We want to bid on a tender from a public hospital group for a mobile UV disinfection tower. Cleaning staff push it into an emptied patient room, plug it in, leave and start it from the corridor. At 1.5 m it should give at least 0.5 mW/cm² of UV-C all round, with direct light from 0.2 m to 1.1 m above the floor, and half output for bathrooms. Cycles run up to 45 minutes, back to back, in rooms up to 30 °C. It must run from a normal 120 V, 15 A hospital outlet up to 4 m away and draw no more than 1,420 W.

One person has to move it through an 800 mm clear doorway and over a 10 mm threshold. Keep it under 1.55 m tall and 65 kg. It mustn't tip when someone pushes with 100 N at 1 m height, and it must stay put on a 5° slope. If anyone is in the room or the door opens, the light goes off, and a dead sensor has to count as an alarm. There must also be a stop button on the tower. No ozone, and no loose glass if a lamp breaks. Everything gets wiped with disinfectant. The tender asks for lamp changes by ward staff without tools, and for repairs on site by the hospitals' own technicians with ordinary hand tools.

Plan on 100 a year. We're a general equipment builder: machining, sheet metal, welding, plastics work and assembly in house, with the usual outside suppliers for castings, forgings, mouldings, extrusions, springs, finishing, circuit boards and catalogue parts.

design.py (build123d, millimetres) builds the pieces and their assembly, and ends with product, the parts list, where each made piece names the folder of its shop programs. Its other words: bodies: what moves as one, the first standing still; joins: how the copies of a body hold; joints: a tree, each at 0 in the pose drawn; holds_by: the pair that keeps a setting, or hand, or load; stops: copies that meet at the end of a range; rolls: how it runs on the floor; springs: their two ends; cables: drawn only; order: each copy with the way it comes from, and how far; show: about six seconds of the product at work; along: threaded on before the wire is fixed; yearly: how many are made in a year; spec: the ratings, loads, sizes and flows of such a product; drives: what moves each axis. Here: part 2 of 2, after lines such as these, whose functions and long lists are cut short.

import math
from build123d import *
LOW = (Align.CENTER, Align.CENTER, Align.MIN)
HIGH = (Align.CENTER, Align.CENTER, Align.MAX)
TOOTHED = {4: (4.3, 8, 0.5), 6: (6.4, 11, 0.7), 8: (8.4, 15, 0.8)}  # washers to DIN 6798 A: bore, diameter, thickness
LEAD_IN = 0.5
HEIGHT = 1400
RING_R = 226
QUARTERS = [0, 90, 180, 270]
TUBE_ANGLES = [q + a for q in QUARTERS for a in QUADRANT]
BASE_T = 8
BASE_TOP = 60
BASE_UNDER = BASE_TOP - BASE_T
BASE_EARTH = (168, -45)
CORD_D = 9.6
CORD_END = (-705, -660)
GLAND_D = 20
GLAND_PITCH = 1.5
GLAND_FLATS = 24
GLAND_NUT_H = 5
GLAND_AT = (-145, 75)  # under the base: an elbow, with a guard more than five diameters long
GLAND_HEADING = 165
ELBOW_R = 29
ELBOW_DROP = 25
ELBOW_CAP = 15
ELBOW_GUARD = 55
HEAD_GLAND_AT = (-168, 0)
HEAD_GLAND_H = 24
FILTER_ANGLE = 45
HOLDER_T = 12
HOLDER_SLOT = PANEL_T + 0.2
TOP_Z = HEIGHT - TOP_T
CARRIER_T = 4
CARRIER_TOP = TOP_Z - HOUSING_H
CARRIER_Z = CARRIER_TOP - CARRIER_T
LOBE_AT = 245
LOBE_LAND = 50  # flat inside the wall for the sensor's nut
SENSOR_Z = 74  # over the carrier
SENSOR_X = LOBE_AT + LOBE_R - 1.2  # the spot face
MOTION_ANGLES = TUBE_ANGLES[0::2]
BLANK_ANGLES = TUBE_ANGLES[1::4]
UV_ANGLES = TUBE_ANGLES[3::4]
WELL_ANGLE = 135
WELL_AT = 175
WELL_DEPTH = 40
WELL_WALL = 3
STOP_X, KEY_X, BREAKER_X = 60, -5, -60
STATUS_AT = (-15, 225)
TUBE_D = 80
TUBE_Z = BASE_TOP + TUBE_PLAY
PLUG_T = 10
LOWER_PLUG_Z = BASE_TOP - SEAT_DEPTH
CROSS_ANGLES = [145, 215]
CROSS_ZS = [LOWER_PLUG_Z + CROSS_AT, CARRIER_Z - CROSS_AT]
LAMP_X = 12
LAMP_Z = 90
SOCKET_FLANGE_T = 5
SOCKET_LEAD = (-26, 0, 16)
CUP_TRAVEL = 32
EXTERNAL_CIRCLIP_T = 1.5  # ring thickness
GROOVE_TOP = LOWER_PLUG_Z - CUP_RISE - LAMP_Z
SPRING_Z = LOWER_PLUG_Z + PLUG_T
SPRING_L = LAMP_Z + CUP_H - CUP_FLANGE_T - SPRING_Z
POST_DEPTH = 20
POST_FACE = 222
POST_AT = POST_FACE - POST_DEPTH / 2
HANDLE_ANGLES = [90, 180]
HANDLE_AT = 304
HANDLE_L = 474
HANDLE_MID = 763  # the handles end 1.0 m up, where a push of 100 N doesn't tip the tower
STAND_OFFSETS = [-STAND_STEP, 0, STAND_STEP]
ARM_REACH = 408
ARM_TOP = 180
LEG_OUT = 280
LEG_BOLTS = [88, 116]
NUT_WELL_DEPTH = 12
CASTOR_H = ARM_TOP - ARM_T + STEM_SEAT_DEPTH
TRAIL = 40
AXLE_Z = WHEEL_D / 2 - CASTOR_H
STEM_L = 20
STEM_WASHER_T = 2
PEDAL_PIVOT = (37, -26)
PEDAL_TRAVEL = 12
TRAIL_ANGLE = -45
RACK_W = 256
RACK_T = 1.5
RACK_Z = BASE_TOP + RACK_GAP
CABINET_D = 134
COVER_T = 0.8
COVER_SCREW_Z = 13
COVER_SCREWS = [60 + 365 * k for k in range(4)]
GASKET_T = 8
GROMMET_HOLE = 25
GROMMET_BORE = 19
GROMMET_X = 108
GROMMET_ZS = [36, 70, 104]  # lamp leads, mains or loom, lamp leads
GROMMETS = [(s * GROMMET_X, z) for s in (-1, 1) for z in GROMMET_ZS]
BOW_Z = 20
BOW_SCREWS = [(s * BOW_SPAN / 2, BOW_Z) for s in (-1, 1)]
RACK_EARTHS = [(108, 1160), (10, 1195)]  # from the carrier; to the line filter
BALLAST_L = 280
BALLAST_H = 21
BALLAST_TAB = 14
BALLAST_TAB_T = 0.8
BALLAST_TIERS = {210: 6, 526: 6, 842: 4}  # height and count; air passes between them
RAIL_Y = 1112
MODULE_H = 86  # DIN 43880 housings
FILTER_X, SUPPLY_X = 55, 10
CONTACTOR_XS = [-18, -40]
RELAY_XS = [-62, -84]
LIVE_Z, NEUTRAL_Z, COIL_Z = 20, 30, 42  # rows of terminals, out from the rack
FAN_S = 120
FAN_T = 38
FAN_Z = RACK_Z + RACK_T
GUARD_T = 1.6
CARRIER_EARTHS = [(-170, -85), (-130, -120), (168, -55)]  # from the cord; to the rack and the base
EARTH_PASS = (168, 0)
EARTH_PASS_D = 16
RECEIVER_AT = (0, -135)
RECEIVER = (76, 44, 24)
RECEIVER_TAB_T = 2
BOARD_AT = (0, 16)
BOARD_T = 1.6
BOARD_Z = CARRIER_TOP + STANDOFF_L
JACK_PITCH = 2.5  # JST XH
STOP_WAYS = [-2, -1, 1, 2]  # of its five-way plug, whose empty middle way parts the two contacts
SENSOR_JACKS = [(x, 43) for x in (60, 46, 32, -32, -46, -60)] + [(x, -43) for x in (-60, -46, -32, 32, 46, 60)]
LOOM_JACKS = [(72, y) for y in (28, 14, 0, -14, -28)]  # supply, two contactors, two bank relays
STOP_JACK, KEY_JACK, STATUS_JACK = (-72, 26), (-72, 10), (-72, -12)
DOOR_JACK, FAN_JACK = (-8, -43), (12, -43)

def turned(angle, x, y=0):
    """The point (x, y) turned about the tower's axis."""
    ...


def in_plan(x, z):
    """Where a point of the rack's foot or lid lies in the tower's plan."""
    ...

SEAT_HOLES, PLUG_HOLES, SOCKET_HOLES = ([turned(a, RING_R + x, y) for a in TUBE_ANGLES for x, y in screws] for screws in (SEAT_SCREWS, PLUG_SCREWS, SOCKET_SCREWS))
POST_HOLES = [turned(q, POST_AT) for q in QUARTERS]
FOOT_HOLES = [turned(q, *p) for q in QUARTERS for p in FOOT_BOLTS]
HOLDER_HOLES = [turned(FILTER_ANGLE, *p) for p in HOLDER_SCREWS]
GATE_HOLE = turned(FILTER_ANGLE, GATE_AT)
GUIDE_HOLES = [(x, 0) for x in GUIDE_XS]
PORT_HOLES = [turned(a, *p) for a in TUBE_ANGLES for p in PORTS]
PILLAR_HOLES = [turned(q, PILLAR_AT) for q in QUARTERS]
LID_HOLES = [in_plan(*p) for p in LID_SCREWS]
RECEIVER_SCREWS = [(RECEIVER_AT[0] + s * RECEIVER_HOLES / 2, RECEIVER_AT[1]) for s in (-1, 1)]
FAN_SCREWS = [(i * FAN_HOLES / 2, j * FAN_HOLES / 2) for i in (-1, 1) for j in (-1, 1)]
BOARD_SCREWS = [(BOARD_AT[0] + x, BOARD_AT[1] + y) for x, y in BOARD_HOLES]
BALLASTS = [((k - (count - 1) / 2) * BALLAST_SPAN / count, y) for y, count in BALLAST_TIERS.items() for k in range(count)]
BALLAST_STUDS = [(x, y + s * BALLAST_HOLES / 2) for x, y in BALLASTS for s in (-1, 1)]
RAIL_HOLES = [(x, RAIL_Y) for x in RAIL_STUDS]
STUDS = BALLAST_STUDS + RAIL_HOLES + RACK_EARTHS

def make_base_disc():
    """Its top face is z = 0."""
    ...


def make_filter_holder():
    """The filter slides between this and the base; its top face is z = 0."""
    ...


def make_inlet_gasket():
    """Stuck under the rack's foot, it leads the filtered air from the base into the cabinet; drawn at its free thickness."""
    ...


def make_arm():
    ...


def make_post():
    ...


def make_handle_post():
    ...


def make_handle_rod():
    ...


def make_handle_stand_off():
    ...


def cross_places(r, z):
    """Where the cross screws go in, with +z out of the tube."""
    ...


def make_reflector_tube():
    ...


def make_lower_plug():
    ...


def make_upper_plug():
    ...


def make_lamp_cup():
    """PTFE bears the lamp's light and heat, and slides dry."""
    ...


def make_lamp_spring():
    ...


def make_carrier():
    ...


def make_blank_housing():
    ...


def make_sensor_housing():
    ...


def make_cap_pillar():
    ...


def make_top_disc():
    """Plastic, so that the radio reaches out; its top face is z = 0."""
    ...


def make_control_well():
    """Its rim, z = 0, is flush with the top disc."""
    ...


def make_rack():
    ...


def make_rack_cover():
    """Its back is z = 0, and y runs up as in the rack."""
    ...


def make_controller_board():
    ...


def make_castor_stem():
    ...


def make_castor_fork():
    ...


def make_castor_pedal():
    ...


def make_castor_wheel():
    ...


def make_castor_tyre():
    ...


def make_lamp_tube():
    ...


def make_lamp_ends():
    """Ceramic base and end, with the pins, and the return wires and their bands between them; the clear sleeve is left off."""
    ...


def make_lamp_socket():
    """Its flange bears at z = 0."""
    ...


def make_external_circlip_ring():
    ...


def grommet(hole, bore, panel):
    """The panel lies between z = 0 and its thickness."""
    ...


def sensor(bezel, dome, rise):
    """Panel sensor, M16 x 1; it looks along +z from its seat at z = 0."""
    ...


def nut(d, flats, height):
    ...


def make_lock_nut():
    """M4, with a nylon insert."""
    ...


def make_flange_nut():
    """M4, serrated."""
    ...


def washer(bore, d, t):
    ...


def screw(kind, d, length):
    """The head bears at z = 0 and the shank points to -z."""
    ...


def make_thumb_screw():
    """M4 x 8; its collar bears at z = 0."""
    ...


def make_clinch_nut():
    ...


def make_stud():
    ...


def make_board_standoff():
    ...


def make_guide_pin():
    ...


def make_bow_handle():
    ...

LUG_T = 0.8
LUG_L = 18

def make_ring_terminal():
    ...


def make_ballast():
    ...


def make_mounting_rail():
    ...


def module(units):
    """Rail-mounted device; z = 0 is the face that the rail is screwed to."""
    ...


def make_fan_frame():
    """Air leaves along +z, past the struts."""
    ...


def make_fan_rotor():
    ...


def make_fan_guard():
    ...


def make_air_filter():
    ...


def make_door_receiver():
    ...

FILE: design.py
def make_cord_gland():
    """Elbow under the base (z = 0) with its cap and spiral guard along +x; the guard's coil is drawn as rings."""
    start, tip = ELBOW_R - ELBOW_DROP, ELBOW_R + ELBOW_CAP + ELBOW_GUARD
    with BuildPart() as gland:
        with BuildSketch():
            RegularPolygon(GLAND_FLATS / 2, 6, major_radius=False)
        extrude(amount=-4)
        Cylinder(GLAND_D / 2, BASE_T + GLAND_NUT_H + 2, align=LOW)
        with BuildSketch(Plane.XY.offset(start)):
            Circle(GLAND_D / 2 - 0.5)
        revolve(axis=Axis((ELBOW_R, 0, start), (0, -1, 0)), revolution_arc=90)
        with Locations(Location((ELBOW_R, 0, -ELBOW_DROP), (0, 90, 0))):
            Cylinder(GLAND_FLATS / 2, ELBOW_CAP, align=LOW)
            with Locations((0, 0, ELBOW_CAP)):
                Cone(7.5, 6, ELBOW_GUARD, align=LOW)
                for k in range(1, 9):
                    with Locations((0, 0, k * ELBOW_GUARD / 8)):
                        Cylinder(10 - 0.3 * k, 4, align=HIGH)
        with BuildLine(Plane.XZ):
            FilletPolyline((0, 2 * GLAND_D), (0, -ELBOW_DROP), (tip + 1, -ELBOW_DROP), radius=ELBOW_R)
        with BuildSketch(Plane.XY.offset(2 * GLAND_D)):
            Circle(CORD_D / 2 + 0.3)
        sweep(mode=Mode.SUBTRACT)
    return gland.part


def make_head_gland():
    with BuildPart() as gland:
        with BuildSketch():
            RegularPolygon(GLAND_FLATS / 2, 6, major_radius=False)
        extrude(amount=15)
        Cylinder(11.5, HEAD_GLAND_H, align=LOW)
        fillet(gland.edges().sort_by(Axis.Z)[-1], 5)
        Cylinder(GLAND_D / 2, CARRIER_T + GLAND_NUT_H + 2, align=HIGH)
        Hole(CORD_D / 2 + 0.1)
    return gland.part


MAINS_PLUG = (46, 38, 95)


def make_mains_plug():
    """NEMA 5-15P, with the residual current breaker in its body; the cord enters at z = 0, the blades point to +z."""
    width, thickness, length = MAINS_PLUG
    with BuildPart() as body:
        with BuildSketch():
            RectangleRounded(14, 14, 6)
        with BuildSketch(Plane.XY.offset(25)):
            RectangleRounded(width, thickness, 8)
        loft()
        extrude(body.faces().sort_by(Axis.Z)[-1], amount=length - 25)
        with Locations((-9, thickness / 2, 55), (9, thickness / 2, 55)):  # test and reset buttons
            Box(12, 3, 16)
        with Locations((-6.35, 5, length), (6.35, 5, length)):
            Box(1.5, 6.35, 17.5, align=LOW)
        with Locations((0, -6.9, length)):
            Cylinder(4.75 / 2, 20.6, align=LOW)
    return body.part


# The controls bear on the well's floor at z = 0
STOP_TRAVEL = 5
STOP_COLLAR = (29.5, 11)
STOP_THREAD_L = 13
STOP_NUT_H = 6
STOP_L = 47
KEY_L = 32
KEY_TURN = 90
BREAKER_BODY = (32, 32, 38)
BREAKER_BUSH = 9
TOGGLE_PIVOT = 1.5
TOGGLE_THROW = 15
STATUS_L = 26


def make_stop_switch():
    with BuildPart() as switch:
        Cylinder(STOP_COLLAR[0] / 2, STOP_COLLAR[1], align=LOW)
        fillet(switch.edges().sort_by(Axis.Z)[-1], 1.2)
        Cylinder(22 / 2, STOP_THREAD_L, align=HIGH)
        with Locations((0, 0, STOP_COLLAR[1])):
            Cylinder(9.15, STOP_TRAVEL + 4, align=HIGH, mode=Mode.SUBTRACT)
    return switch.part


def make_stop_button():
    with BuildPart() as button:
        with Locations((0, 0, 20)):
            Cylinder(40 / 2, 19, align=LOW)
        fillet(button.edges().sort_by(Axis.Z)[-1], 9.5)
        fillet(button.edges().sort_by(Axis.Z)[0], 1.5)
        with Locations((0, 0, STOP_COLLAR[1] - 4)):
            Cylinder(9, 15, align=LOW)
    return button.part


def make_stop_contacts():
    with BuildPart() as contacts:
        with BuildSketch(Plane.XY.offset(-STOP_THREAD_L)):
            RectangleRounded(STOP_COLLAR[0], STOP_COLLAR[0], 2)
        extrude(amount=-6)
        with Locations((-5, 0, -STOP_L), (5, 0, -STOP_L)):
            Box(9.7, 38, STOP_L - STOP_THREAD_L - 6, align=LOW)
    return contacts.part


def make_key_switch():
    with BuildPart() as switch:
        Cylinder(23 / 2, 3, align=LOW)
        chamfer(switch.edges().sort_by(Axis.Z)[-1], 1)
        Cylinder(19 / 2, KEY_L, align=HIGH)
        with Locations((0, 0, 3)):
            Cylinder(6.55, 14, align=HIGH, mode=Mode.SUBTRACT)
    return switch.part


def make_key():
    """The key in its barrel."""
    with BuildPart() as key:
        with BuildSketch(Plane.XZ):
            Rectangle(8, 12, align=(Align.CENTER, Align.MIN))
            with Locations((0, 18)):
                Circle(11)
            with Locations((0, 23)):
                Circle(2.5, mode=Mode.SUBTRACT)
        extrude(amount=1, both=True)
        with Locations((0, 0, 3)):
            Cylinder(6.5, 13.9, align=HIGH)
    return key.part


def make_breaker():
    with BuildPart() as breaker:
        with Locations((0, 0, -WELL_WALL)):
            Box(*BREAKER_BODY, align=HIGH)
            Cylinder(16 / 2, WELL_WALL + BREAKER_BUSH, align=LOW)
        chamfer(breaker.edges().sort_by(Axis.Z)[-1], LEAD_IN)
        with Locations((0, 0, TOGGLE_PIVOT)):
            Cylinder(4.1, BREAKER_BUSH, align=LOW, mode=Mode.SUBTRACT)
            Sphere(4.1, mode=Mode.SUBTRACT)
    return breaker.part


def make_breaker_toggle():
    """Switched on."""
    with BuildPart() as toggle:
        with Locations(Location((0, 0, TOGGLE_PIVOT), (-TOGGLE_THROW, 0, 0))):
            Cylinder(2, 23, align=LOW)
            fillet(toggle.edges().filter_by(GeomType.CIRCLE), 1.5)
            Sphere(4)
    return toggle.part


def make_status_lamp():
    with BuildPart() as lamp:
        Cylinder(14 / 2, 2, align=LOW)
        chamfer(lamp.edges().sort_by(Axis.Z)[-1], 1)
        Cylinder(12 / 2, STATUS_L, align=HIGH)
    return lamp.part


# Places

UP = Rot(180, 0, 0)  # a screw that goes in from below
OUT = Rot(0, 90, 0)  # +z points out of the ring
IN = Rot(0, -90, 0)
TUBES = [Rot(0, 0, a) * Pos(RING_R, 0, 0) for a in TUBE_ANGLES]
LAMPS = [at * Pos(LAMP_X, 0, LAMP_Z) for at in TUBES]
SOCKETS = [at * Pos(LAMP_X, 0, CARRIER_TOP) for at in TUBES]
CASTORS = [Pos(*turned(q, ARM_REACH), CASTOR_H) * Rot(0, 0, TRAIL_ANGLE) for q in QUARTERS]
PLAIN_ANGLES = [q for q in QUARTERS if q not in HANDLE_ANGLES]
WINDOW_ANGLES = sorted(MOTION_ANGLES + UV_ANGLES)
HOLDER = Pos(0, 0, BASE_UNDER) * Rot(0, 0, FILTER_ANGLE)
ELBOW = Pos(*GLAND_AT, BASE_UNDER) * Rot(0, 0, GLAND_HEADING)
RACK = Plane((0, -CABINET_D / 2, RACK_Z), x_dir=(-1, 0, 0), z_dir=(0, 1, 0)).location
WEB = RACK * Pos(0, 0, RACK_T)  # its inner face
LID_TOP = CARRIER_TOP + RACK_T
WELL = Pos(*turned(WELL_ANGLE, WELL_AT), HEIGHT) * Rot(0, 0, WELL_ANGLE - 90)
STOP, KEY, BREAKER = (WELL * Pos(x, 0, -WELL_DEPTH) for x in (STOP_X, KEY_X, BREAKER_X))
EARTHS = [Pos(*BASE_EARTH, BASE_TOP) * Rot(0, 0, 90), *[Pos(*at, CARRIER_TOP) * Rot(0, 0, 90) for at in CARRIER_EARTHS]]
STUD_EARTHS = [WEB * Pos(*at) * Rot(0, 0, way) for at, way in zip(RACK_EARTHS, (90, 0))]
PLUG_PLACE = Pos(*CORD_END, MAINS_PLUG[1] / 2) * Rot(0, 0, -103) * OUT * Rot(0, 0, 90)


def sensor_place(angle):
    return Rot(0, 0, angle) * Pos(SENSOR_X, 0, CARRIER_TOP + SENSOR_Z) * OUT


def on_washer(place, d):
    """The place of a screw's head or a nut, on a toothed washer."""
    return place * Pos(0, 0, TOOTHED[d][2])


if __name__ == "__main__":
    arm, plain_post, handle_post = make_arm(), make_post(), make_handle_post()
    rod, stand = make_handle_rod(), make_handle_stand_off()
    stem, fork, pedal, wheel, tyre = make_castor_stem(), make_castor_fork(), make_castor_pedal(), make_castor_wheel(), make_castor_tyre()
    tube, lower_plug, upper_plug = make_reflector_tube(), make_lower_plug(), make_upper_plug()
    socket, lamp_tube, lamp_ends = make_lamp_socket(), make_lamp_tube(), make_lamp_ends()
    cup, spring, circlip = make_lamp_cup(), make_lamp_spring(), make_external_circlip_ring()
    blank, window, pillar = make_blank_housing(), make_sensor_housing(), make_cap_pillar()
    motion, uv, panel_nut = sensor(32, 17, 9), sensor(26, 11, 9), nut(16, 19, 3)
    ballast, slim, lug, clinch, standoff = make_ballast(), module(1), make_ring_terminal(), make_clinch_nut(), make_board_standoff()
    stud, guide, lid_grommet = make_stud(), make_guide_pin(), grommet(GROMMET_HOLE, GROMMET_BORE, RACK_T)
    m4_nut, flange_nut, lock_nut, gland_nut = nut(4, 7, 3.2), make_flange_nut(), make_lock_nut(), nut(GLAND_D, GLAND_FLATS, GLAND_NUT_H)
    stem_nut, stem_washer, toothed = nut(12, 18, 10.8), washer(13, 19.5, STEM_WASHER_T), {d: washer(*size) for d, size in TOOTHED.items()}
    leg_bolt, foot_bolt = screw("ISO10642", 8, 70), screw("ISO7380", 8, 25)
    post_foot_screw, post_head_screw, handle_screw = screw("ISO7380", 6, 20), screw("ISO4762", 6, 16), screw("ISO4762", 6, 30)
    seat_screw, carrier_screw, socket_screw = screw("ISO4762", 4, 16), screw("ISO4762", 5, 12), screw("ISO4762", 3, 16)
    short_screw, long_screw, flush_screw = screw("ISO7380", 4, 10), screw("ISO7380", 4, 20), screw("ISO10642", 4, 12)
    fan_screw, board_screw = screw("ISO4762", 4, 50), screw("ISO7380", 3, 6)

    well = ARM_TOP - NUT_WELL_DEPTH
    feet = [Pos(*at, BASE_UNDER) * UP for at in FOOT_HOLES]
    post_feet, post_heads = [Pos(*at, BASE_UNDER) * UP for at in POST_HOLES], [Pos(*at, CARRIER_TOP) for at in POST_HOLES]
    handles = [Rot(0, 0, q) * Pos(POST_FACE - POST_DEPTH, 0, HANDLE_MID + z) * IN for q in HANDLE_ANGLES for z in STAND_OFFSETS]
    flanges = [RACK * Pos(s * RACK_W / 2, y, COVER_SCREW_Z) * Rot(0, s * 90, 0) for s in (-1, 1) for y in COVER_SCREWS]
    lid = [Pos(*at, LID_TOP) for at in LID_HOLES]
    lugs = [at * Pos(0, 0, LUG_T) for at in EARTHS + STUD_EARTHS]
    behind = Pos(0, 0, -WELL_WALL) * UP

    assembly = Compound(children=[
        Pos(0, 0, BASE_TOP) * make_base_disc(),  # Base disc-1
        *[Rot(0, 0, q) * arm for q in QUARTERS],  # Arm
        *[at * stem for at in CASTORS],  # Castor stem
        *[at * fork for at in CASTORS],  # Castor fork
        *[at * pedal for at in CASTORS],  # Castor pedal
        *[at * wheel for at in CASTORS],  # Castor wheel
        *[at * tyre for at in CASTORS],  # Castor tyre
        *[Pos(*turned(q, ARM_REACH), well) * stem_washer for q in QUARTERS],  # Stem washer
        *[Pos(*turned(q, ARM_REACH), well + STEM_WASHER_T) * stem_nut for q in QUARTERS],  # Stem nut
        *[Rot(0, 0, q) * Pos(LEG_OUT, 0, z) * OUT * leg_bolt for q in QUARTERS for z in LEG_BOLTS],  # Leg bolt
        *[at * toothed[8] for at in feet],  # Foot washer
        *[on_washer(at, 8) * foot_bolt for at in feet],  # Foot bolt
        *[Rot(0, 0, q) * Pos(POST_AT, 0, BASE_TOP) * plain_post for q in PLAIN_ANGLES],  # Post
        *[Rot(0, 0, q) * Pos(POST_AT, 0, BASE_TOP) * handle_post for q in HANDLE_ANGLES],  # Handle post
        *[at * toothed[6] for at in post_feet + post_heads + handles],  # Post washer
        *[on_washer(at, 6) * post_foot_screw for at in post_feet],  # Post foot screw
        *[on_washer(at, 6) * post_head_screw for at in post_heads],  # Post head screw
        *[Rot(0, 0, q) * Pos(HANDLE_AT, 0, HANDLE_MID) * rod for q in HANDLE_ANGLES],  # Handle rod
        *[Rot(0, 0, q) * Pos(POST_FACE, 0, HANDLE_MID + z) * OUT * stand for q in HANDLE_ANGLES for z in STAND_OFFSETS],  # Handle stand-off
        *[on_washer(at, 6) * handle_screw for at in handles],  # Handle screw
        HOLDER * make_filter_holder(),  # Filter holder-1
        *[Pos(*at, BASE_UNDER - HOLDER_T) * UP * long_screw for at in HOLDER_HOLES],  # Holder screw
        HOLDER * Pos(0, 0, -HOLDER_SLOT) * make_air_filter(),  # Air filter-1
        Pos(*GATE_HOLE, BASE_UNDER) * UP * make_thumb_screw(),  # Filter screw-1
        Pos(0, 0, RACK_Z - GASKET_T) * make_inlet_gasket(),  # Inlet gasket-1
        *[Pos(*at, BASE_TOP) * guide for at in GUIDE_HOLES],  # Guide pin
        *[at * Pos(0, 0, TUBE_Z) * tube for at in TUBES],  # Reflector tube
        *[at * Pos(0, 0, LOWER_PLUG_Z) * lower_plug for at in TUBES],  # Lower plug
        *[at * Pos(0, 0, CARRIER_Z) * UP * upper_plug for at in TUBES],  # Upper plug
        *[at * place * short_screw for at in TUBES for z in CROSS_ZS for place in cross_places(TUBE_D / 2, z)],  # Cross screw
        *[Pos(*at, LOWER_PLUG_Z + PLUG_T) * seat_screw for at in SEAT_HOLES],  # Seat screw
        *[at * Pos(LAMP_X, 0, SPRING_Z) * spring for at in TUBES],  # Lamp spring
        *[at * cup for at in LAMPS],  # Lamp cup
        *[at * Pos(0, 0, GROOVE_TOP - EXTERNAL_CIRCLIP_T) * circlip for at in LAMPS],  # Cup circlip
        *[at * lamp_tube for at in LAMPS[0::2]],  # Bank A lamp
        *[at * lamp_tube for at in LAMPS[1::2]],  # Bank B lamp
        *[at * lamp_ends for at in LAMPS],  # Ceramic ends
        *[at * socket for at in SOCKETS],  # Lamp socket
        *[Pos(*at, CARRIER_TOP + SOCKET_FLANGE_T) * socket_screw for at in SOCKET_HOLES],  # Socket screw
        RACK * make_rack(),  # Rack-1
        *[RACK * Pos(*at) * stud for at in STUDS],  # Rack stud
        *[at * Pos(0, 0, -RACK_T) * UP * clinch for at in flanges],  # Clinch nut
        RACK * Pos(0, 0, CABINET_D) * Rot(0, 180, 0) * make_rack_cover(),  # Rack cover-1
        *[at * Pos(0, 0, COVER_T) * short_screw for at in flanges],  # Cover screw
        *[on_washer(at, 4) * short_screw for at in lid],  # Rack head screw
        Pos(*in_plan(0, BOW_Z), LID_TOP) * make_bow_handle(),  # Rack handle-1
        *[Pos(*in_plan(*at), CARRIER_TOP) * UP * short_screw for at in BOW_SCREWS],  # Rack handle screw
        *[Pos(*in_plan(*at), CARRIER_TOP) * lid_grommet for at in GROMMETS],  # Rack grommet
        *[WEB * Pos(*at) * ballast for at in BALLASTS],  # Ballast
        *[WEB * Pos(*at, BALLAST_TAB_T) * flange_nut for at in BALLAST_STUDS],  # Ballast nut
        WEB * Pos(0, RAIL_Y) * make_mounting_rail(),  # Mounting rail-1
        *[WEB * Pos(*at, 1) * flange_nut for at in RAIL_HOLES],  # Rack nut
        WEB * Pos(FILTER_X, RAIL_Y) * module(3),  # Line filter-1
        WEB * Pos(SUPPLY_X, RAIL_Y) * module(2),  # Power supply-1
        *[WEB * Pos(x, RAIL_Y) * slim for x in CONTACTOR_XS],  # Contactor
        *[WEB * Pos(x, RAIL_Y) * slim for x in RELAY_XS],  # Bank relay
        Pos(0, 0, FAN_Z) * make_fan_frame(),  # Fan frame-1
        Pos(0, 0, FAN_Z) * make_fan_rotor(),  # Fan rotor-1
        Pos(0, 0, FAN_Z + FAN_T) * make_fan_guard(),  # Fan guard-1
        *[Pos(*at, RACK_Z) * UP * fan_screw for at in FAN_SCREWS],  # Fan screw
        *[Pos(*at, FAN_Z + FAN_T + GUARD_T) * lock_nut for at in FAN_SCREWS],  # Fan nut
        *[Pos(*at, CARRIER_TOP) * standoff for at in BOARD_SCREWS],  # Board standoff
        Pos(*BOARD_AT, BOARD_Z) * make_controller_board(),  # Controller board-1
        *[Pos(*at, BOARD_Z + BOARD_T) * board_screw for at in BOARD_SCREWS],  # Board screw
        *[at * lug for at in EARTHS + STUD_EARTHS],  # Earth terminal
        *[at * toothed[4] for at in lugs + lid],  # Lock washer
        *[on_washer(at, 4) * short_screw for at in lugs[:len(EARTHS)]],  # Earth screw
        *[on_washer(at, 4) * m4_nut for at in lugs[len(EARTHS):]],  # Earth nut
        ELBOW * make_cord_gland(),  # Cord gland-1
        Pos(*HEAD_GLAND_AT, CARRIER_TOP) * make_head_gland(),  # Head gland-1
        *[at * gland_nut for at in (Pos(*GLAND_AT, BASE_TOP), Pos(*HEAD_GLAND_AT, CARRIER_Z) * UP)],  # Gland nut
        PLUG_PLACE * make_mains_plug(),  # Mains plug-1
        Pos(0, 0, CARRIER_Z) * make_carrier(),  # Carrier-1
        *[Pos(*at, CARRIER_TOP) * carrier_screw for at in PLUG_HOLES],  # Carrier screw
        Pos(*EARTH_PASS, CARRIER_Z) * grommet(EARTH_PASS_D, 8, CARRIER_T),  # Lead grommet-1
        Pos(*RECEIVER_AT, CARRIER_TOP) * make_door_receiver(),  # Door receiver-1
        *[Pos(*at, CARRIER_TOP + RECEIVER_TAB_T) * short_screw for at in RECEIVER_SCREWS],  # Receiver screw
        *[Rot(0, 0, a) * Pos(0, 0, CARRIER_TOP) * blank for a in BLANK_ANGLES],  # Blank housing
        *[Rot(0, 0, a) * Pos(0, 0, CARRIER_TOP) * window for a in WINDOW_ANGLES],  # Sensor housing
        *[sensor_place(a) * motion for a in MOTION_ANGLES],  # Motion sensor
        *[sensor_place(a) * uv for a in UV_ANGLES],  # UV sensor
        *[sensor_place(a) * Pos(0, 0, LOBE_AT + LOBE_LAND - SENSOR_X) * UP * panel_nut for a in WINDOW_ANGLES],  # Sensor nut
        *[Pos(*at, CARRIER_TOP) * pillar for at in PILLAR_HOLES],  # Cap pillar
        *[Pos(*at, CARRIER_Z) * UP * flush_screw for at in PORT_HOLES + PILLAR_HOLES],  # Housing screw
        Pos(0, 0, HEIGHT) * make_top_disc(),  # Top disc-1
        *[Pos(*at, HEIGHT) * long_screw for at in PORT_HOLES + PILLAR_HOLES],  # Top screw
        WELL * make_control_well(),  # Control well-1
        STOP * make_stop_switch(),  # Stop switch-1
        STOP * make_stop_button(),  # Stop button-1
        STOP * behind * nut(22, 26, STOP_NUT_H),  # Stop switch nut-1
        STOP * make_stop_contacts(),  # Stop contacts-1
        KEY * make_key_switch(),  # Key switch-1
        KEY * make_key(),  # Key-1
        KEY * behind * nut(19, 22, 3),  # Key switch nut-1
        BREAKER * make_breaker(),  # Breaker-1
        BREAKER * make_breaker_toggle(),  # Breaker toggle-1
        BREAKER * panel_nut,  # Breaker nut-1
        Pos(*STATUS_AT, HEIGHT) * make_status_lamp(),  # Status lamp-1
        Pos(*STATUS_AT, TOP_Z) * UP * nut(12, 14, 2.5),  # Status lamp nut-1
    ])


# Wiring

def cable(d, finish, *corners, bend=None):
    """A cable along straight runs, with bends of a little over three diameters' radius."""
    points = [Vector(p) for p in corners]
    ways = [(b - a).normalized() for a, b in zip(points, points[1:])]
    spots = [(points[0], ways[0])]
    for p, before, after in zip(points[1:], ways, ways[1:]):
        back = (bend or 3.4 * d) * math.tan(math.radians(before.get_angle(after)) / 2)
        spots += [(p - before * back, before), (p + after * back, after)] if back > 0.1 else []
    spots.append((points[-1], ways[-1]))
    return {"d": d, "finish": finish, "through": [["frame", [round(v, 1) for v in p], [round(v, 3) for v in way]] for p, way in spots]}


def on(place, x, y, z):
    return (place * Pos(x, y, z)).position


def link(finish, x0, x1, side, row, rise=16):
    """A loop of wire between two devices on the rail, over them (side 1) or under them (-1)."""
    edge = RAIL_Y + side * MODULE_H / 2
    return cable(2.8, finish, *[on(WEB, x, edge + side * up, row) for x, up in ((x0, 0), (x0, rise), (x1, rise), (x1, 0))])


def jack(at, up=0):
    return Vector(BOARD_AT[0] + at[0], BOARD_AT[1] + at[1], BOARD_Z + BOARD_T + up)


def through_lid(x, z, k, count, y, height):
    """The k-th of so many leads in a grommet of the lid: from y in the cabinet up to a height in the head."""
    dx, dz = turned(45 + 360 * k / count, 5)
    return [on(RACK, x + dx, y, z + dz), Vector(*in_plan(x + dx, z + dz), height)]


def lug_end(place):
    return on(place, LUG_L, 0, 2.6), on(place, LUG_L + 12, 0, 2.6)


CORES = (("black plastic", LIVE_Z), ("white plastic", NEUTRAL_Z))
LAMP_LEVEL, MAINS_LEVEL, SENSOR_LEVEL = CARRIER_TOP + 24, CARRIER_TOP + 45, CARRIER_TOP + 60  # layers of wiring in the head

def mains_cables():
    floor, above, green = CORD_D / 2 + 0.2, RAIL_Y + MODULE_H / 2, "green plastic"
    split = Vector(*HEAD_GLAND_AT, CARRIER_TOP + HEAD_GLAND_H + 6), Vector(*HEAD_GLAND_AT, MAINS_LEVEL)  # where the cord's jacket ends
    # The cord is 7 m long, and is wound on the handles for transport; only its first stretch is drawn, with the plug at its end
    out = [cable(CORD_D, "black rubber", PLUG_PLACE.position, on(PLUG_PLACE, 0, 0, -60), (-642, -398, floor), (-535, -169, floor), (-500, 95, floor), (-400, 150, floor),
                 on(ELBOW, 130, 0, -ELBOW_DROP), on(ELBOW, 0, 0, -ELBOW_DROP), (*GLAND_AT, 200), (*HEAD_GLAND_AT, 1100), split[0], bend=ELBOW_R)]

    half, tabs = BREAKER_BODY[0] / 2, MAINS_LEVEL - BREAKER.position.Z
    for k, (finish, row) in enumerate(CORES):  # both runs have a loop of slack, so that the top disc can be lifted and unplugged
        side, apart = 16 * k - 8, 5 * k
        out.append(cable(2.8, finish, *split, (-176 + apart, -80 + apart, MAINS_LEVEL), (-208 + apart, -60 + apart, MAINS_LEVEL),
                         on(BREAKER, -half - 18, -side, tabs), on(BREAKER, -half, -side, tabs)))
        out.append(cable(2.8, finish, on(BREAKER, side, -half, tabs), on(BREAKER, side, -half - 18, tabs), (-146 + apart, -90 + apart, MAINS_LEVEL), (-108 - apart, -90 + apart, MAINS_LEVEL),
                         *through_lid(GROMMET_X, GROMMET_ZS[1], k, 3, above + 34, MAINS_LEVEL)[::-1], on(WEB, FILTER_X + 18, above + 28, row), on(WEB, FILTER_X + 18, above, row)))
        out += [link(finish, FILTER_X - 18, CONTACTOR_XS[0], 1, row), link(finish, FILTER_X - 18, SUPPLY_X, -1, row), link(finish, *CONTACTOR_XS, -1, row),
                link(finish, CONTACTOR_XS[1], RELAY_XS[0] + 2, 1, row), link(finish, RELAY_XS[0] - 2, RELAY_XS[1], 1, row)]

    base, inlet, to_rack, to_base, rack, to_filter = map(lug_end, EARTHS + STUD_EARTHS)
    # The cord's earth core has the longest loop, so that it is the last to come taut if the cord slips in its glands
    loop = [(x, y, MAINS_LEVEL - 10) for x, y in ((-150, -24), (-150, -130), (-184, -130), (-184, -22))]
    return out + [
        cable(2.8, green, *split, *loop, (inlet[1].X, loop[-1][1], inlet[1].Z), inlet[0]),
        cable(2.8, green, *to_rack, to_rack[1] + Vector(0, 10, 32), *through_lid(GROMMET_X, GROMMET_ZS[1], 2, 3, above + 42, MAINS_LEVEL - 10)[::-1], *rack[::-1]),
        cable(2.8, green, *to_base, to_base[1] + Vector(0, 0, 24), (*EARTH_PASS, to_base[1].Z + 24), (*EARTH_PASS, base[1].Z), base[0]),
        cable(2.8, green, *to_filter, on(WEB, FILTER_X, RACK_EARTHS[1][1], COIL_Z), on(WEB, FILTER_X, above, COIL_Z))]


def ballast_cables():
    """Each ballast has its mains plug below and its lamp's plug above. The lowest tier and the inner pair of the highest are bank A."""
    (low, middle, high), end, row, below = BALLAST_TIERS, BALLAST_L / 2 - BALLAST_TAB, 12, RAIL_Y - MODULE_H / 2
    tier = {y: [x for x, at in BALLASTS if at == y] for y in BALLAST_TIERS}
    out = []
    for relay, chains in zip(RELAY_XS, (((low, tier[low], 22), (high, tier[high][1:3], 20)), ((middle, tier[middle], 22), (high, tier[high][::3], 28)))):
        for side, (y, xs, drop) in zip((-3, 3), chains):
            port = lambda x, down, z=row: on(WEB, x, y - end - down, z)
            fork = on(WEB, relay + side, below - 24, (LIVE_Z + NEUTRAL_Z) / 2)
            lane = xs[0] - 2.6 - 8 * (y == low)
            out += [cable(2, finish, on(WEB, relay, below, z), on(WEB, relay, below - 8, z), fork + Vector(0, 0, 4), fork) for finish, z in CORES]
            out.append(cable(5, "grey plastic", fork, fork - Vector(0, 0, 12), on(WEB, lane - 8, high + end + 14, 54), port(lane - 8, 24, 54), port(xs[0] - 2.6, 24), port(xs[0] - 2.6, 0)))
            out += [cable(5, "grey plastic", port(a + 2.6, 0), port(a + 2.6, drop), port(b - 2.6, drop), port(b - 2.6, 0)) for a, b in zip(xs, xs[1:])]

    far = [(tier[y][k], y) for k in (3, 4) for y in (low, middle)]
    near = [(tier[low][5], low), (tier[middle][5], middle), (tier[high][2], high), (tier[high][3], high)]
    for quadrant, (side, feeds, z) in enumerate(((-1, far, GROMMET_ZS[2]), (1, far, GROMMET_ZS[2]), (1, near, GROMMET_ZS[0]), (-1, near, GROMMET_ZS[0]))):
        for k, (x, y) in enumerate(feeds):
            socket, plug_y, lane = SOCKETS[4 * quadrant + k], y + end - 6, max(z, 40) + 6 * (y == low)
            out.append(cable(5, "white plastic", on(WEB, side * x, plug_y, BALLAST_H - 3), on(WEB, side * x, plug_y, lane), on(WEB, side * x, high + end + 30, lane),
                             *through_lid(side * GROMMET_X, z, k // 2 + 2 * (k % 2), 4, below, LAMP_LEVEL), on(socket * Pos(-24, 0), *SOCKET_LEAD), on(socket, *SOCKET_LEAD)))
    return out


def control_cables():
    above, up, out = RAIL_Y + MODULE_H / 2, 34, []
    loom = [through_lid(-GROMMET_X, GROMMET_ZS[1], k, 6, above + 36, jack((0, 0), up).Z) for k in range(6)]
    for way, x, at in zip(loom, [SUPPLY_X, *CONTACTOR_XS, *RELAY_XS], LOOM_JACKS):
        out.append(cable(3.5, "grey plastic", on(WEB, x, above, COIL_Z), on(WEB, x, above + 27, COIL_Z), *way, jack(at, up), jack(at)))
    side, z = loom[-1][0], FAN_Z + FAN_T - 2
    out.append(cable(3, "black plastic", (FAN_S / 2, side.Y, z), (side.X, side.Y, z), loom[-1][1], jack(FAN_JACK, up), jack(FAN_JACK)))

    for k, (angle, at) in enumerate(zip(WINDOW_ANGLES, SENSOR_JACKS)):
        place, level = sensor_place(angle), SENSOR_LEVEL + 4 * (k % 3 - 1)
        out.append(cable(3, "black plastic", on(place, 0, 0, -28), on(place, 0, 0, -45), (*turned(angle, RING_R), level), (jack(at).X, jack(at).Y, level), jack(at)))
    side = Vector(jack(DOOR_JACK).X, RECEIVER_AT[1] + RECEIVER[1] / 2, CARRIER_TOP + RECEIVER[2] / 2)
    out.append(cable(3, "black plastic", side, side + Vector(0, 14, 0), side + Vector(0, 40, up + BOARD_T), jack(DOOR_JACK, up), jack(DOOR_JACK)))

    # A loop of slack in each of these lets the top disc be lifted and unplugged
    for way, (side, row) in zip(STOP_WAYS, ((-1, 8), (-1, 16), (1, 8), (1, 16))):  # two cores from each of the stop button's contacts, to one plug
        terminal, pin = STOP * Pos(5 * side, -19, row - STOP_L), jack((STOP_JACK[0], STOP_JACK[1] + JACK_PITCH * way))
        z = terminal.position.Z + 2 * side
        out.append(cable(1.6, "red plastic", terminal.position, on(terminal, 0, -16, 0), (60 + 4 * side, 130 + 4 * side, z), (50 + 4 * side, 96 + 4 * side, z), (pin.X, pin.Y, z), pin))
    for start, at, rise in ((on(KEY, 0, 0, -KEY_L), KEY_JACK, 20), (Vector(*STATUS_AT, HEIGHT - STATUS_L), STATUS_JACK, 38)):
        under = Vector(start.X, start.Y, jack(at, rise).Z)
        out.append(cable(3, "black plastic", start, under, (60, under.Y - 10, under.Z), (50, under.Y - 40, under.Z), jack(at, rise), jack(at)))
    return out


# Order of assembly

def copies(name, first, last=None):
    """Names of copies: the first so many, or from first to last."""
    return [f"{name}-{k}" for k in (range(1, first + 1) if last is None else range(first, last + 1))]


def put(names, way=None, travel=30):
    step = {"put": [names] if isinstance(names, str) else names}
    return step | {"from": [round(v, 4) for v in way], "travel": travel} if way else step


def lamp_parts(k):
    return [f"Bank {'BA'[k % 2]} lamp-{(k + 1) // 2}", f"Ceramic ends-{k}"]


def order():
    up, down, rear, front, right, left = (0, 0, 1), (0, 0, -1), (0, 1, 0), (0, -1, 0), (1, 0, 0), (-1, 0, 0)
    outward = lambda a: (*turned(a, 1), 0)
    inward = lambda a: (*turned(a, -1), 0)
    pair = lambda name, k: copies(name, 2 * k - 1, 2 * k)

    # All that is screwed from below goes on while the base is on trestles, before the castors
    steps = [put("Base disc-1"), put("Cord gland-1", down), put("Gland nut-1", up), put(copies("Guide pin", 2), up),
             put("Earth terminal-1", up), put("Lock washer-1", up), put("Earth screw-1", up), put("Filter holder-1", down), put(copies("Holder screw", 4), down)]
    for k, q in enumerate(QUARTERS, 1):
        if q in HANDLE_ANGLES:
            n = HANDLE_ANGLES.index(q) + 1
            three = (3 * n - 2, 3 * n)
            steps += [{"group": f"handle {n}", "steps": [
                put(f"Handle rod-{n}"), put(copies("Handle stand-off", *three), inward(q)), put(f"Handle post-{n}", inward(q)),
                put(copies("Post washer", 8 + three[0], 8 + three[1]), inward(q)), put(copies("Handle screw", *three), inward(q), 40)]}, put(f"@handle {n}", up)]
        else:
            steps.append(put(f"Post-{PLAIN_ANGLES.index(q) + 1}", up))
        steps += [put(f"Post washer-{k}", down), put(f"Post foot screw-{k}", down),
                  put(f"Arm-{k}", outward(q), 80), put(pair("Leg bolt", k), outward(q), 80), put(pair("Foot washer", k), down), put(pair("Foot bolt", k), down)]
    for k in range(1, len(QUARTERS) + 1):
        steps += [put([f"Castor {part}-{k}" for part in ("stem", "fork", "pedal", "wheel", "tyre")], down, 40), put(f"Stem washer-{k}", up), put(f"Stem nut-{k}", up)]

    # Each tube is clocked by its seat and screwed down at once, through its window
    for k, a in enumerate(TUBE_ANGLES, 1):
        cross = [put([f"Cross screw-{4 * k - 3 + j}", f"Cross screw-{4 * k - 1 + j}"], outward(a + turn)) for j, turn in enumerate(CROSS_ANGLES)]
        steps += [{"group": f"tube {k}", "steps": [put(f"Lower plug-{k}"), put(f"Lamp spring-{k}", up), put(f"Lamp cup-{k}", up, 80), put(f"Cup circlip-{k}", down),
                                                   put(f"Reflector tube-{k}", up, 80), put(f"Upper plug-{k}", up), *cross]},
                  put(f"@tube {k}", up, 1300), {"put": pair("Seat screw", k), "path": [[0, 0, 150], [round(80 * v, 1) for v in outward(a)]]}]

    # Each housing and pillar is screwed to the carrier as it is placed
    sensors = {a: f"Motion sensor-{k}" for k, a in enumerate(MOTION_ANGLES, 1)} | {a: f"UV sensor-{k}" for k, a in enumerate(UV_ANGLES, 1)}
    head = [put("Carrier-1"), put("Lead grommet-1", up), put("Head gland-1", up), put("Gland nut-2", down), put("Door receiver-1", up), put(copies("Receiver screw", 2), up),
            *[put(copies(name, 2, 4), up) for name in ("Earth terminal", "Lock washer", "Earth screw")]]
    for k, a in enumerate(TUBE_ANGLES, 1):
        if a in BLANK_ANGLES:
            head.append(put(f"Blank housing-{BLANK_ANGLES.index(a) + 1}", up, 120))
        else:
            n = WINDOW_ANGLES.index(a) + 1
            head += [{"group": f"sensor {n}", "steps": [put(f"Sensor housing-{n}"), put(sensors[a], outward(a), 40), put(f"Sensor nut-{n}", inward(a), 40)]}, put(f"@sensor {n}", up, 120)]
        head.append(put(pair("Housing screw", k), down))
    head += [step for k in range(1, 5) for step in (put(f"Cap pillar-{k}", up, 120), put(f"Housing screw-{len(PORT_HOLES) + k}", down))]
    steps += [{"group": "head", "steps": head}, put("@head", up), put(copies("Post washer", 5, 8), up, 120), put(copies("Post head screw", 4), up, 120), put(copies("Carrier screw", 32), up, 120)]

    # The first lamps go in from above; later ones are changed through the windows
    steps += [put(lamp_parts(k), up, 1320) for k in range(1, len(LAMPS) + 1)] + [put(copies("Lamp socket", 16), up, 140), put(copies("Socket screw", 32), up, 130)]

    # The cabinet is wired and tested on the bench, where every terminal lies open, then closed and lowered in
    steps += [{"group": "cabinet", "steps": [
        put("Rack-1"), put(copies("Rack stud", len(STUDS)), front), put(copies("Clinch nut", 4), left, 10), put(copies("Clinch nut", 5, 8), right, 10), put(copies("Board standoff", 4), down),
        put(copies("Rack grommet", 6), up), put("Rack handle-1", up), put(copies("Rack handle screw", 2), down),
        put(["Fan frame-1", "Fan rotor-1"], rear, 140), put(copies("Fan screw", 4), down, 60), put("Fan guard-1", up), put(copies("Fan nut", 4), up),
        put(copies("Ballast", 16), rear, 40), put(copies("Ballast nut", 32), rear),
        {"group": "rail", "steps": [put("Mounting rail-1"), put("Line filter-1", left, 120), *[put(name, right, 160) for name in RAIL_DEVICES[1:]]]},
        put("@rail", rear, 160), put(copies("Rack nut", 2), rear),
        put(copies("Earth terminal", 5, 6), rear), put(copies("Lock washer", 5, 6), rear), put(copies("Earth nut", 2), rear),
        put("Controller board-1", up), put(copies("Board screw", 4), up),
        put("Rack cover-1", rear, 160), put(copies("Cover screw", 4), right), put(copies("Cover screw", 5, 8), left), put("Inlet gasket-1", down)]},
        put("@cabinet", up, 1350), put(copies("Lock washer", 7, 10), up, 120), put(copies("Rack head screw", 4), up, 120)]

    return steps + [{"group": "top", "steps": [
        put("Top disc-1"), put("Control well-1", up, 50), put(["Stop switch-1", "Stop button-1"], up, 60), put("Stop switch nut-1", down), put("Stop contacts-1", down),
        put(["Key switch-1", "Key-1"], up, 80), put("Key switch nut-1", down, 40), put(["Breaker-1", "Breaker toggle-1"], down, 40), put("Breaker nut-1", up, 50),
        put("Status lamp-1", up), put("Status lamp nut-1", down)]},
        put("@top", up, 100), put(copies("Top screw", 36), up), put("Air filter-1", outward(FILTER_ANGLE), 350), put("Filter screw-1", down, 12), put("Mains plug-1", up)]


def made(folder, material, finish, **more):
    return {"folder": folder, "material": material, "finish": finish, **more}


def bought(name, material, finish, grams, **more):
    return {"bought": name, "material": material, "finish": finish, "grams": grams, **more}


def thread(male, d, pitch, z0, z1, x=0):
    return {"male": male, "d": d, "pitch": pitch, "from": [x, 0, z0], "to": [x, 0, z1]}


def point(place, x=0, y=0, z=0):
    return [round(v, 3) for v in on(place, x, y, z)]


def castor_joints(k, at):
    axle = [round(v, 4) for v in (*turned(TRAIL_ANGLE, 0, 1), 0)]
    return [{"name": f"swivel {k}", "type": "hinge", "on": "frame", "moves": f"fork {k}", "at": point(at), "axis": [0, 0, 1]},
            {"name": f"wheel {k}", "type": "hinge", "on": f"fork {k}", "moves": f"wheel {k}", "at": point(at, TRAIL, 0, AXLE_Z), "axis": axle},
            {"name": f"brake {k}", "type": "hinge", "on": f"fork {k}", "moves": f"pedal {k}", "at": point(at, PEDAL_PIVOT[0], 0, PEDAL_PIVOT[1]), "axis": axle,
             "range": [0, PEDAL_TRAVEL], "holds_by": [f"Castor pedal-{k}", f"Castor fork-{k}"]}]


FOUR, SIXTEEN = range(1, 5), range(1, 17)
RAIL_DEVICES = ["Line filter-1", "Power supply-1", *copies("Contactor", 2), *copies("Bank relay", 2)]
AL = "aluminium 6061-T6"
CASTOR = "medical swivel castor 125 x 28, M12 x 20 stem, ball bearings, latching brake, 100 kg"
LAMP = "germicidal UV-C lamp 80 W, ozone-free quartz 19 x 1180 in a shatterproof FEP sleeve, G10q"
FAN = "axial fan with brushless motor and speed signal, 120 x 120 x 38, 12 V 7 W, 190 m3/h"
STOP_UNIT = "emergency stop button 22 mm, 40 mm mushroom head, twist release, 2 NC positive-opening contacts, IP65"
KEY_UNIT = "key switch 19 mm, two positions, key free when off, 24 V 2 A, IP65"
BREAKER_UNIT = "sealed toggle circuit breaker and mains switch, 2-pole 120 V 15 A, inrush delay, M16 x 1, quick-connect tabs"
BLUE = "#1d3fae paint"
STEEL = "stainless steel"

product = {
    "name": "Mobile UV-C disinfection tower",
    "yearly": 100,
    "pieces": {
        "Base disc": made("base_disc", AL, "aluminium"),
        "Arm": made("arm", "aluminium A356", "aluminium"),
        "Post": made("post", AL, "aluminium"),
        "Handle post": made("handle_post", AL, "aluminium"),
        "Handle rod": made("handle_rod", "stainless steel 304", STEEL),
        "Handle stand-off": made("handle_stand_off", "stainless steel 304", STEEL),
        "Filter holder": made("filter_holder", "ABS V0", "black plastic"),
        "Inlet gasket": made("inlet_gasket", "foam", "black rubber"),
        "Reflector tube": made("reflector_tube", "aluminium 6063-T6", "aluminium"),
        "Lower plug": made("lower_plug", AL, "aluminium"),
        "Upper plug": made("upper_plug", AL, "aluminium"),
        "Lamp cup": made("lamp_cup", "PTFE", "white plastic"),
        "Lamp spring": made("lamp_spring", "stainless steel 304", STEEL),
        "Rack": made("rack", "aluminium 5052-H32", "aluminium"),
        "Rack cover": made("rack_cover", "aluminium 5052-H32", "aluminium"),
        "Carrier": made("carrier", "aluminium 5052-H32", BLUE),
        "Blank housing": made("blank_housing", "aluminium 6063-T6", BLUE),
        "Sensor housing": made("sensor_housing", "aluminium 6063-T6", BLUE),
        "Cap pillar": made("cap_pillar", AL, "aluminium"),
        "Top disc": made("top_disc", "ABS V0", "#1a2236 plastic"),
        "Control well": made("control_well", "ABS V0", "#1a2236 plastic"),
        "Controller board": made("controller_board", "FR4", "green"),
        "Castor stem": bought(CASTOR, "zinc steel", "zinc steel", 110, threads=[thread(True, 12, 1.75, 0, STEM_L)]),
        "Castor fork": bought(CASTOR, "zinc steel", "zinc steel", 290),
        "Castor pedal": bought(CASTOR, "zinc steel", "zinc steel", 60),
        "Castor wheel": bought(CASTOR, "PP", "light grey plastic", 150),
        "Castor tyre": bought(CASTOR, "rubber", "dark grey rubber", 130),
        "Bank A lamp": bought(LAMP, "glass", "#e2f8ff plastic", 175),
        "Bank B lamp": bought(LAMP, "glass", "clear", 175),
        "Ceramic ends": bought(LAMP, "ceramic", "white ceramic", 35),
        "Lamp socket": bought("flanged ceramic lamp socket G10q, 600 V 2 A, with keyed plug and lead", "ceramic", "white ceramic", 60),
        "Cup circlip": bought("shaft circlip DIN 471 28 x 1.5, groove 26.6 x 1.6", STEEL, STEEL, 2.7),
        "Ballast": bought("electronic preheat ballast 120 V, for one 80 W UV-C lamp, with thermal cut-out and lamp-out shutdown", "steel", "white paint", 200),
        "Mounting rail": bought("top-hat rail 35 x 7.5 x 214, EN 60715", "zinc steel", "zinc steel", 70),
        "Line filter": bought("mains line filter 250 V 16 A, rail clip", "PA6", "grey plastic", 260),
        "Power supply": bought("power supply 120 V to 12 V 24 W, class II, rail clip", "PC", "dark grey plastic", 120),
        "Contactor": bought("contactor 2-pole 25 A with mirror contact, coil 12 V 2 W, rail clip", "PA6", "light grey plastic", 130),
        "Bank relay": bought("relay 2-pole 16 A for lamp inrush, coil 12 V 1 W, rail clip", "PA6", "light grey plastic", 90),
        "Fan frame": bought(FAN, "PBT", "black plastic", 170),
        "Fan rotor": bought(FAN, "PBT", "dark grey plastic", 110),
        "Fan guard": bought("wire finger guard for a 120 mm fan", "steel", "chrome", 26),
        "Air filter": bought("washable air filter panel 130 x 275 x 6, framed, flame-retardant", "foam", "dark grey plastic", 70),
        "Filter screw": bought("knurled thumb screw M4 x 8, with collar, head 16 x 9.5", STEEL, STEEL, 8.4, threads=[thread(True, 4, 0.7, 0, -8)]),
        "Guide pin": bought("bullet-nose locating pin 10 x 30, M5 x 7", STEEL, STEEL, 15, threads=[thread(True, 5, 0.8, 0, -7)]),
        "Rack handle": bought("bow handle 8 x 96, M4", "aluminium", "aluminium", 19, threads=[thread(False, 4, 0.7, 0, 12, x) for x, _ in BOW_SCREWS]),
        "Motion sensor": bought("infrared motion sensor 12 V, 100 degrees, contact closed only while powered and at rest, polyethylene lens, M16 x 1",
                                "HDPE", "white plastic", 10, threads=[thread(True, 16, 1, 0, -20)]),
        "UV sensor": bought("UV-C light sensor 3.3 V, analogue, quartz window, M16 x 1", "aluminium", "light grey paint", 16, threads=[thread(True, 16, 1, 0, -20)]),
        **{name: bought("panel nut M16 x 1", "brass", "nickel", 3, threads=[thread(False, 16, 1, 0, 3)]) for name in ("Sensor nut", "Breaker nut")},
        # Its door switch and its handset with start and stop buttons stay outside the room
        "Door receiver": bought("safety radio receiver 12 V 0.7 W for door switch and handset, contact opens on alarm or lost signal", "ABS V0", "light grey plastic", 70),
        "Stop switch": bought(STOP_UNIT, "PA6", "yellow plastic", 14, threads=[thread(True, 22, 1.5, 0, -STOP_THREAD_L)]),
        "Stop button": bought(STOP_UNIT, "PA6", "red plastic", 14),
        "Stop contacts": bought(STOP_UNIT, "PA6", "black plastic", 28),
        "Stop switch nut": bought("panel nut M22 x 1.5", "PA6", "black plastic", 4, threads=[thread(False, 22, 1.5, 0, STOP_NUT_H)]),
        "Key switch": bought(KEY_UNIT, "zinc", "chrome", 35, threads=[thread(True, 19, 1, 0, -20)]),
        "Key": bought(KEY_UNIT, "brass", "nickel", 20),
        "Key switch nut": bought("panel nut M19 x 1", "brass", "nickel", 3, threads=[thread(False, 19, 1, 0, 3)]),
        "Breaker": bought(BREAKER_UNIT, "PA6", "black plastic", 65, threads=[thread(True, 16, 1, -WELL_WALL, BREAKER_BUSH)]),
        "Breaker toggle": bought(BREAKER_UNIT, "brass", "chrome", 4),
        "Status lamp": bought("panel indicator lamp 12 mm, LED, 12 V 0.2 W", "brass", "chrome", 9, threads=[thread(True, 12, 0.75, 0, -20)]),
        "Status lamp nut": bought("panel nut M12 x 0.75", "brass", "nickel", 1, threads=[thread(False, 12, 0.75, 0, 2.5)]),
        "Cord gland": bought("elbow cable gland M20 x 1.5 with spiral bend guard, cable 6 to 12 mm", "PA6", "black plastic", 30,
                             threads=[thread(True, GLAND_D, GLAND_PITCH, 0, BASE_T + GLAND_NUT_H + 2)]),
        "Head gland": bought("cable gland M20 x 1.5, cable 6 to 12 mm", "PA6", "black plastic", 10, threads=[thread(True, GLAND_D, GLAND_PITCH, 0, -CARRIER_T - GLAND_NUT_H - 2)]),
        "Gland nut": bought("gland lock nut M20 x 1.5", "PA6", "black plastic", 2, threads=[thread(False, GLAND_D, GLAND_PITCH, 0, GLAND_NUT_H)]),
        "Mains plug": bought("hospital-grade mains plug NEMA 5-15P with 30 mA residual current breaker, test and reset, on 7 m of SJT 14/3 cord, 15 A", "PC", "black plastic", 150),
        "Earth terminal": bought("crimp ring terminal M4, 1.5 to 2.5 mm2", "copper", "tin", 0.8),
        "Lock washer": bought("toothed lock washer DIN 6798 A 4.3", STEEL, STEEL, 0.1),
        "Post washer": bought("toothed lock washer DIN 6798 A 6.4", STEEL, STEEL, 0.3),
        "Foot washer": bought("toothed lock washer DIN 6798 A 8.4", STEEL, STEEL, 0.7),
        "Stem washer": bought("wedge lock washer pair for M12, 13 x 19.5 x 2", STEEL, STEEL, 2.3),
        **{name: bought("serrated flange nut M4, class 8, zinc plated", "zinc steel", "zinc steel", 1.5, threads=[thread(False, 4, 0.7, 0, 4.6)]) for name in ("Ballast nut", "Rack nut")},
        "Lead grommet": bought("rubber grommet 16 x 8, 4 mm panel", "rubber", "black rubber", 2),
        "Rack grommet": bought("rubber grommet 25 x 19, 1.5 mm panel", "rubber", "black rubber", 2),
        # Screws in tapped holes go in with medium thread-locking compound, except those that carry the earth and those that bear on plastic or ceramic.
        **{name: {"bought": size, "finish": STEEL} for name, size in {
            "Stem nut": "ISO4032 M12", "Leg bolt": "ISO10642 M8x70", "Foot bolt": "ISO7380 M8x25",
            "Post foot screw": "ISO7380 M6x20", "Post head screw": "ISO4762 M6x16", "Handle screw": "ISO4762 M6x30", "Holder screw": "ISO7380 M4x20",
            "Cross screw": "ISO7380 M4x10", "Socket screw": "ISO4762 M3x16", "Seat screw": "ISO4762 M4x16", "Carrier screw": "ISO4762 M5x12",
            "Rack stud": "STUD M4x10", "Clinch nut": "CLINCH M4", "Board standoff": "STANDOFF M3x12",
            "Cover screw": "ISO7380 M4x10", "Rack head screw": "ISO7380 M4x10", "Rack handle screw": "ISO7380 M4x10", "Receiver screw": "ISO7380 M4x10",
            "Earth screw": "ISO7380 M4x10", "Earth nut": "ISO4032 M4",
            "Housing screw": "ISO10642 M4x12", "Top screw": "ISO7380 M4x20", "Fan screw": "ISO4762 M4x50", "Fan nut": "ISO10511 M4", "Board screw": "ISO7380 M3x6"}.items()},
    },
    "bodies": {
        "frame": ["Base disc-1"],
        **{f"fork {k}": [f"Castor fork-{k}"] for k in FOUR},
        **{f"wheel {k}": [f"Castor wheel-{k}", f"Castor tyre-{k}"] for k in FOUR},
        **{f"pedal {k}": [f"Castor pedal-{k}"] for k in FOUR},
        **{f"lamp {k}": [f"Lamp cup-{k}", f"Cup circlip-{k}", *lamp_parts(k)] for k in SIXTEEN},
        "fan": ["Fan rotor-1"],
        "stop button": ["Stop button-1"],
        "key": ["Key-1"],
        "toggle": ["Breaker toggle-1"],
    },
    "joins": [
        *[[f"Handle stand-off-{k}", f"Handle rod-{(k + 2) // 3}", "weld"] for k in range(1, 7)],
        *[[name, "Rack-1", "press"] for name in copies("Clinch nut", 8) + copies("Rack stud", len(STUDS)) + copies("Board standoff", 4)],
        *[[name, "Mounting rail-1", "clamp"] for name in RAIL_DEVICES],
        *[[f"Ceramic ends-{k}", f"Lamp cup-{k}", "rests"] for k in SIXTEEN],
        *[[f"Cup circlip-{k}", f"Lamp cup-{k}", "snap"] for k in SIXTEEN],
        ["Inlet gasket-1", "Rack-1", "glue"],
        ["Control well-1", "Top disc-1", "glue"],
    ],
    "joints": [
        *[joint for k, at in enumerate(CASTORS, 1) for joint in castor_joints(k, at)],
        *[{"name": f"lamp {k}", "type": "slide", "on": "frame", "moves": f"lamp {k}", "at": point(at), "axis": [0, 0, -1], "range": [0, CUP_TRAVEL]} for k, at in enumerate(LAMPS, 1)],
        # The fan turns clockwise seen from above, and so blows the filtered air up through the cabinet
        {"name": "fan", "type": "hinge", "on": "frame", "moves": "fan", "at": [0, 0, FAN_Z], "axis": [0, 0, -1]},
        {"name": "stop", "type": "slide", "on": "frame", "moves": "stop button", "at": point(STOP), "axis": [0, 0, -1], "range": [0, STOP_TRAVEL], "holds_by": ["Stop button-1", "Stop switch-1"]},
        {"name": "key", "type": "hinge", "on": "frame", "moves": "key", "at": point(KEY), "axis": [0, 0, 1], "range": [0, KEY_TURN], "holds_by": ["Key-1", "Key switch-1"]},
        {"name": "breaker", "type": "hinge", "on": "frame", "moves": "toggle", "at": point(BREAKER, z=TOGGLE_PIVOT), "axis": [round(v, 4) for v in (*turned(WELL_ANGLE - 90, 1), 0)],
         "range": [0, 2 * TOGGLE_THROW], "holds_by": ["Breaker toggle-1", "Breaker-1"]},
    ],
    "stops": [*[{"joint": f"brake {k}", "at": PEDAL_TRAVEL, "between": [f"Castor pedal-{k}", f"Castor tyre-{k}"]} for k in FOUR],
              *[{"joint": f"lamp {k}", "at": 0, "between": [f"Ceramic ends-{k}", f"Lamp socket-{k}"]} for k in SIXTEEN],
              *[{"joint": f"lamp {k}", "at": CUP_TRAVEL, "between": [f"Lamp cup-{k}", f"Lower plug-{k}"]} for k in SIXTEEN],
              {"joint": "stop", "at": STOP_TRAVEL, "between": ["Stop button-1", "Stop switch-1"]},
              *[{"joint": "breaker", "at": at, "between": ["Breaker toggle-1", "Breaker-1"]} for at in (0, 2 * TOGGLE_THROW)]],
    "springs": [{"copy": f"Lamp spring-{k}", "from": ["frame", point(at, LAMP_X, 0, SPRING_Z)], "to": [f"lamp {k}", point(at, LAMP_X, 0, SPRING_Z + SPRING_L)]} for k, at in enumerate(TUBES, 1)],
    # The tower is pushed by hand; the cooling fan is its only motor.
    "drives": [{"joint": "fan", "by": ["Fan frame-1", "Fan rotor-1"], "rated": 0.012, "peak": 0.024, "speed": 16800}],
    "rolls": {"along": [round(v, 4) for v in (*turned(TRAIL_ANGLE, -1), 0)], "wheels": [[f"wheel {k}", f"Castor tyre-{k}"] for k in FOUR]},
    # Rails
    #   120 V 12 A, from the plug with its residual current breaker: cord SJT 14/3, two glands, toggle breaker, line filter, contactors 1 and 2 in series,
    #   bank relays A and B; 14 AWG, black and white.
    #   120 V 5.8 A a bank, from its relay: two-core cables that loop through its eight ballasts; a four-core lead from each ballast to its socket (80 W a lamp).
    #   12 V 2 A, from the power supply behind the filter: two-core cable to the board's J1; 1.5 A are used.
    #   3.3 V 0.5 A, from the board's converter: radio controller, safety timer and UV sensors.
    #   Earth: the cord's green core to a screw of its own in the carrier; from others there to the base disc and the rack, and from the rack to the line filter.
    #   Posts, arms and handles are bonded by toothed washers and bare threads, the tubes by their bare seats and cross screws,
    #   the housings and cap pillars by their screws in the carrier's bare countersinks, the ballasts by serrated nuts, and the cover by its screws in the bare rack.
    #   Leads with two or more cores are drawn as one jacket that ends at its plug or terminals, and without their ties
    # Loads and inputs
    #   Contactor 1 (0.17 A): Q1, from the controller, J2. Contactor 2 (0.17 A): Q2, from the independent 60 minute timer, J3.
    #   Bank relays A and B (0.08 A each): Q3 and Q4, J4 and J5. Fan (0.6 A, with speed signal): Q5, J6. Status lamp: Q6, J7. Sounder: Q7, on the board.
    #   Guard loop, 12 V, closed at rest: stop button (J8), key (J23), door receiver (J24) and the eight motion sensors in series hold relay K1, which feeds all four coils
    #   through the stop button's second contact. Motion, an open door or a dead or unplugged sensor drops it without software, and controller and timer each read the loop too.
    #   K1 pulls in again only through both contactors' mirror contacts (J2, J3), so a welded contactor bars the next start.
    #   Eight motion sensors (four-core) and four UV sensors (three-core): leads to J11 to J22.
    # Plugs: only leads with the same pin-out share one
    #   Supply JST VH 2; contactors PH 4; bank relays XH 2; fan Molex KK 3; status lamp PH 2; key PH 3; stop button XH 5;
    #   motion sensors and door receiver XH 4; UV sensors XH 3.
    "cables": mains_cables() + ballast_cables() + control_cables(),
    "order": order(),
    "show": [
        {"move": {"roll": 600}, "seconds": 2},
        {"move": {f"swivel {k}": 180 for k in FOUR}, "seconds": 1},
        {"move": {f"brake {k}": PEDAL_TRAVEL for k in FOUR}, "seconds": 0.6},
        {"light": True, "seconds": 0.4},
        {"move": {"fan": 1800}, "seconds": 2.5, "steady": True},
    ],
    "spec": {"grams": 50000, "volts": 120, "watts": 1420, "size": [None, None, HEIGHT + 2],
             "loads": [{"on": "Handle rod-1", "newtons": 100, "way": [0.707, -0.707, 0], "at": [0, HANDLE_AT, HANDLE_MID + HANDLE_L / 2]}]},
}
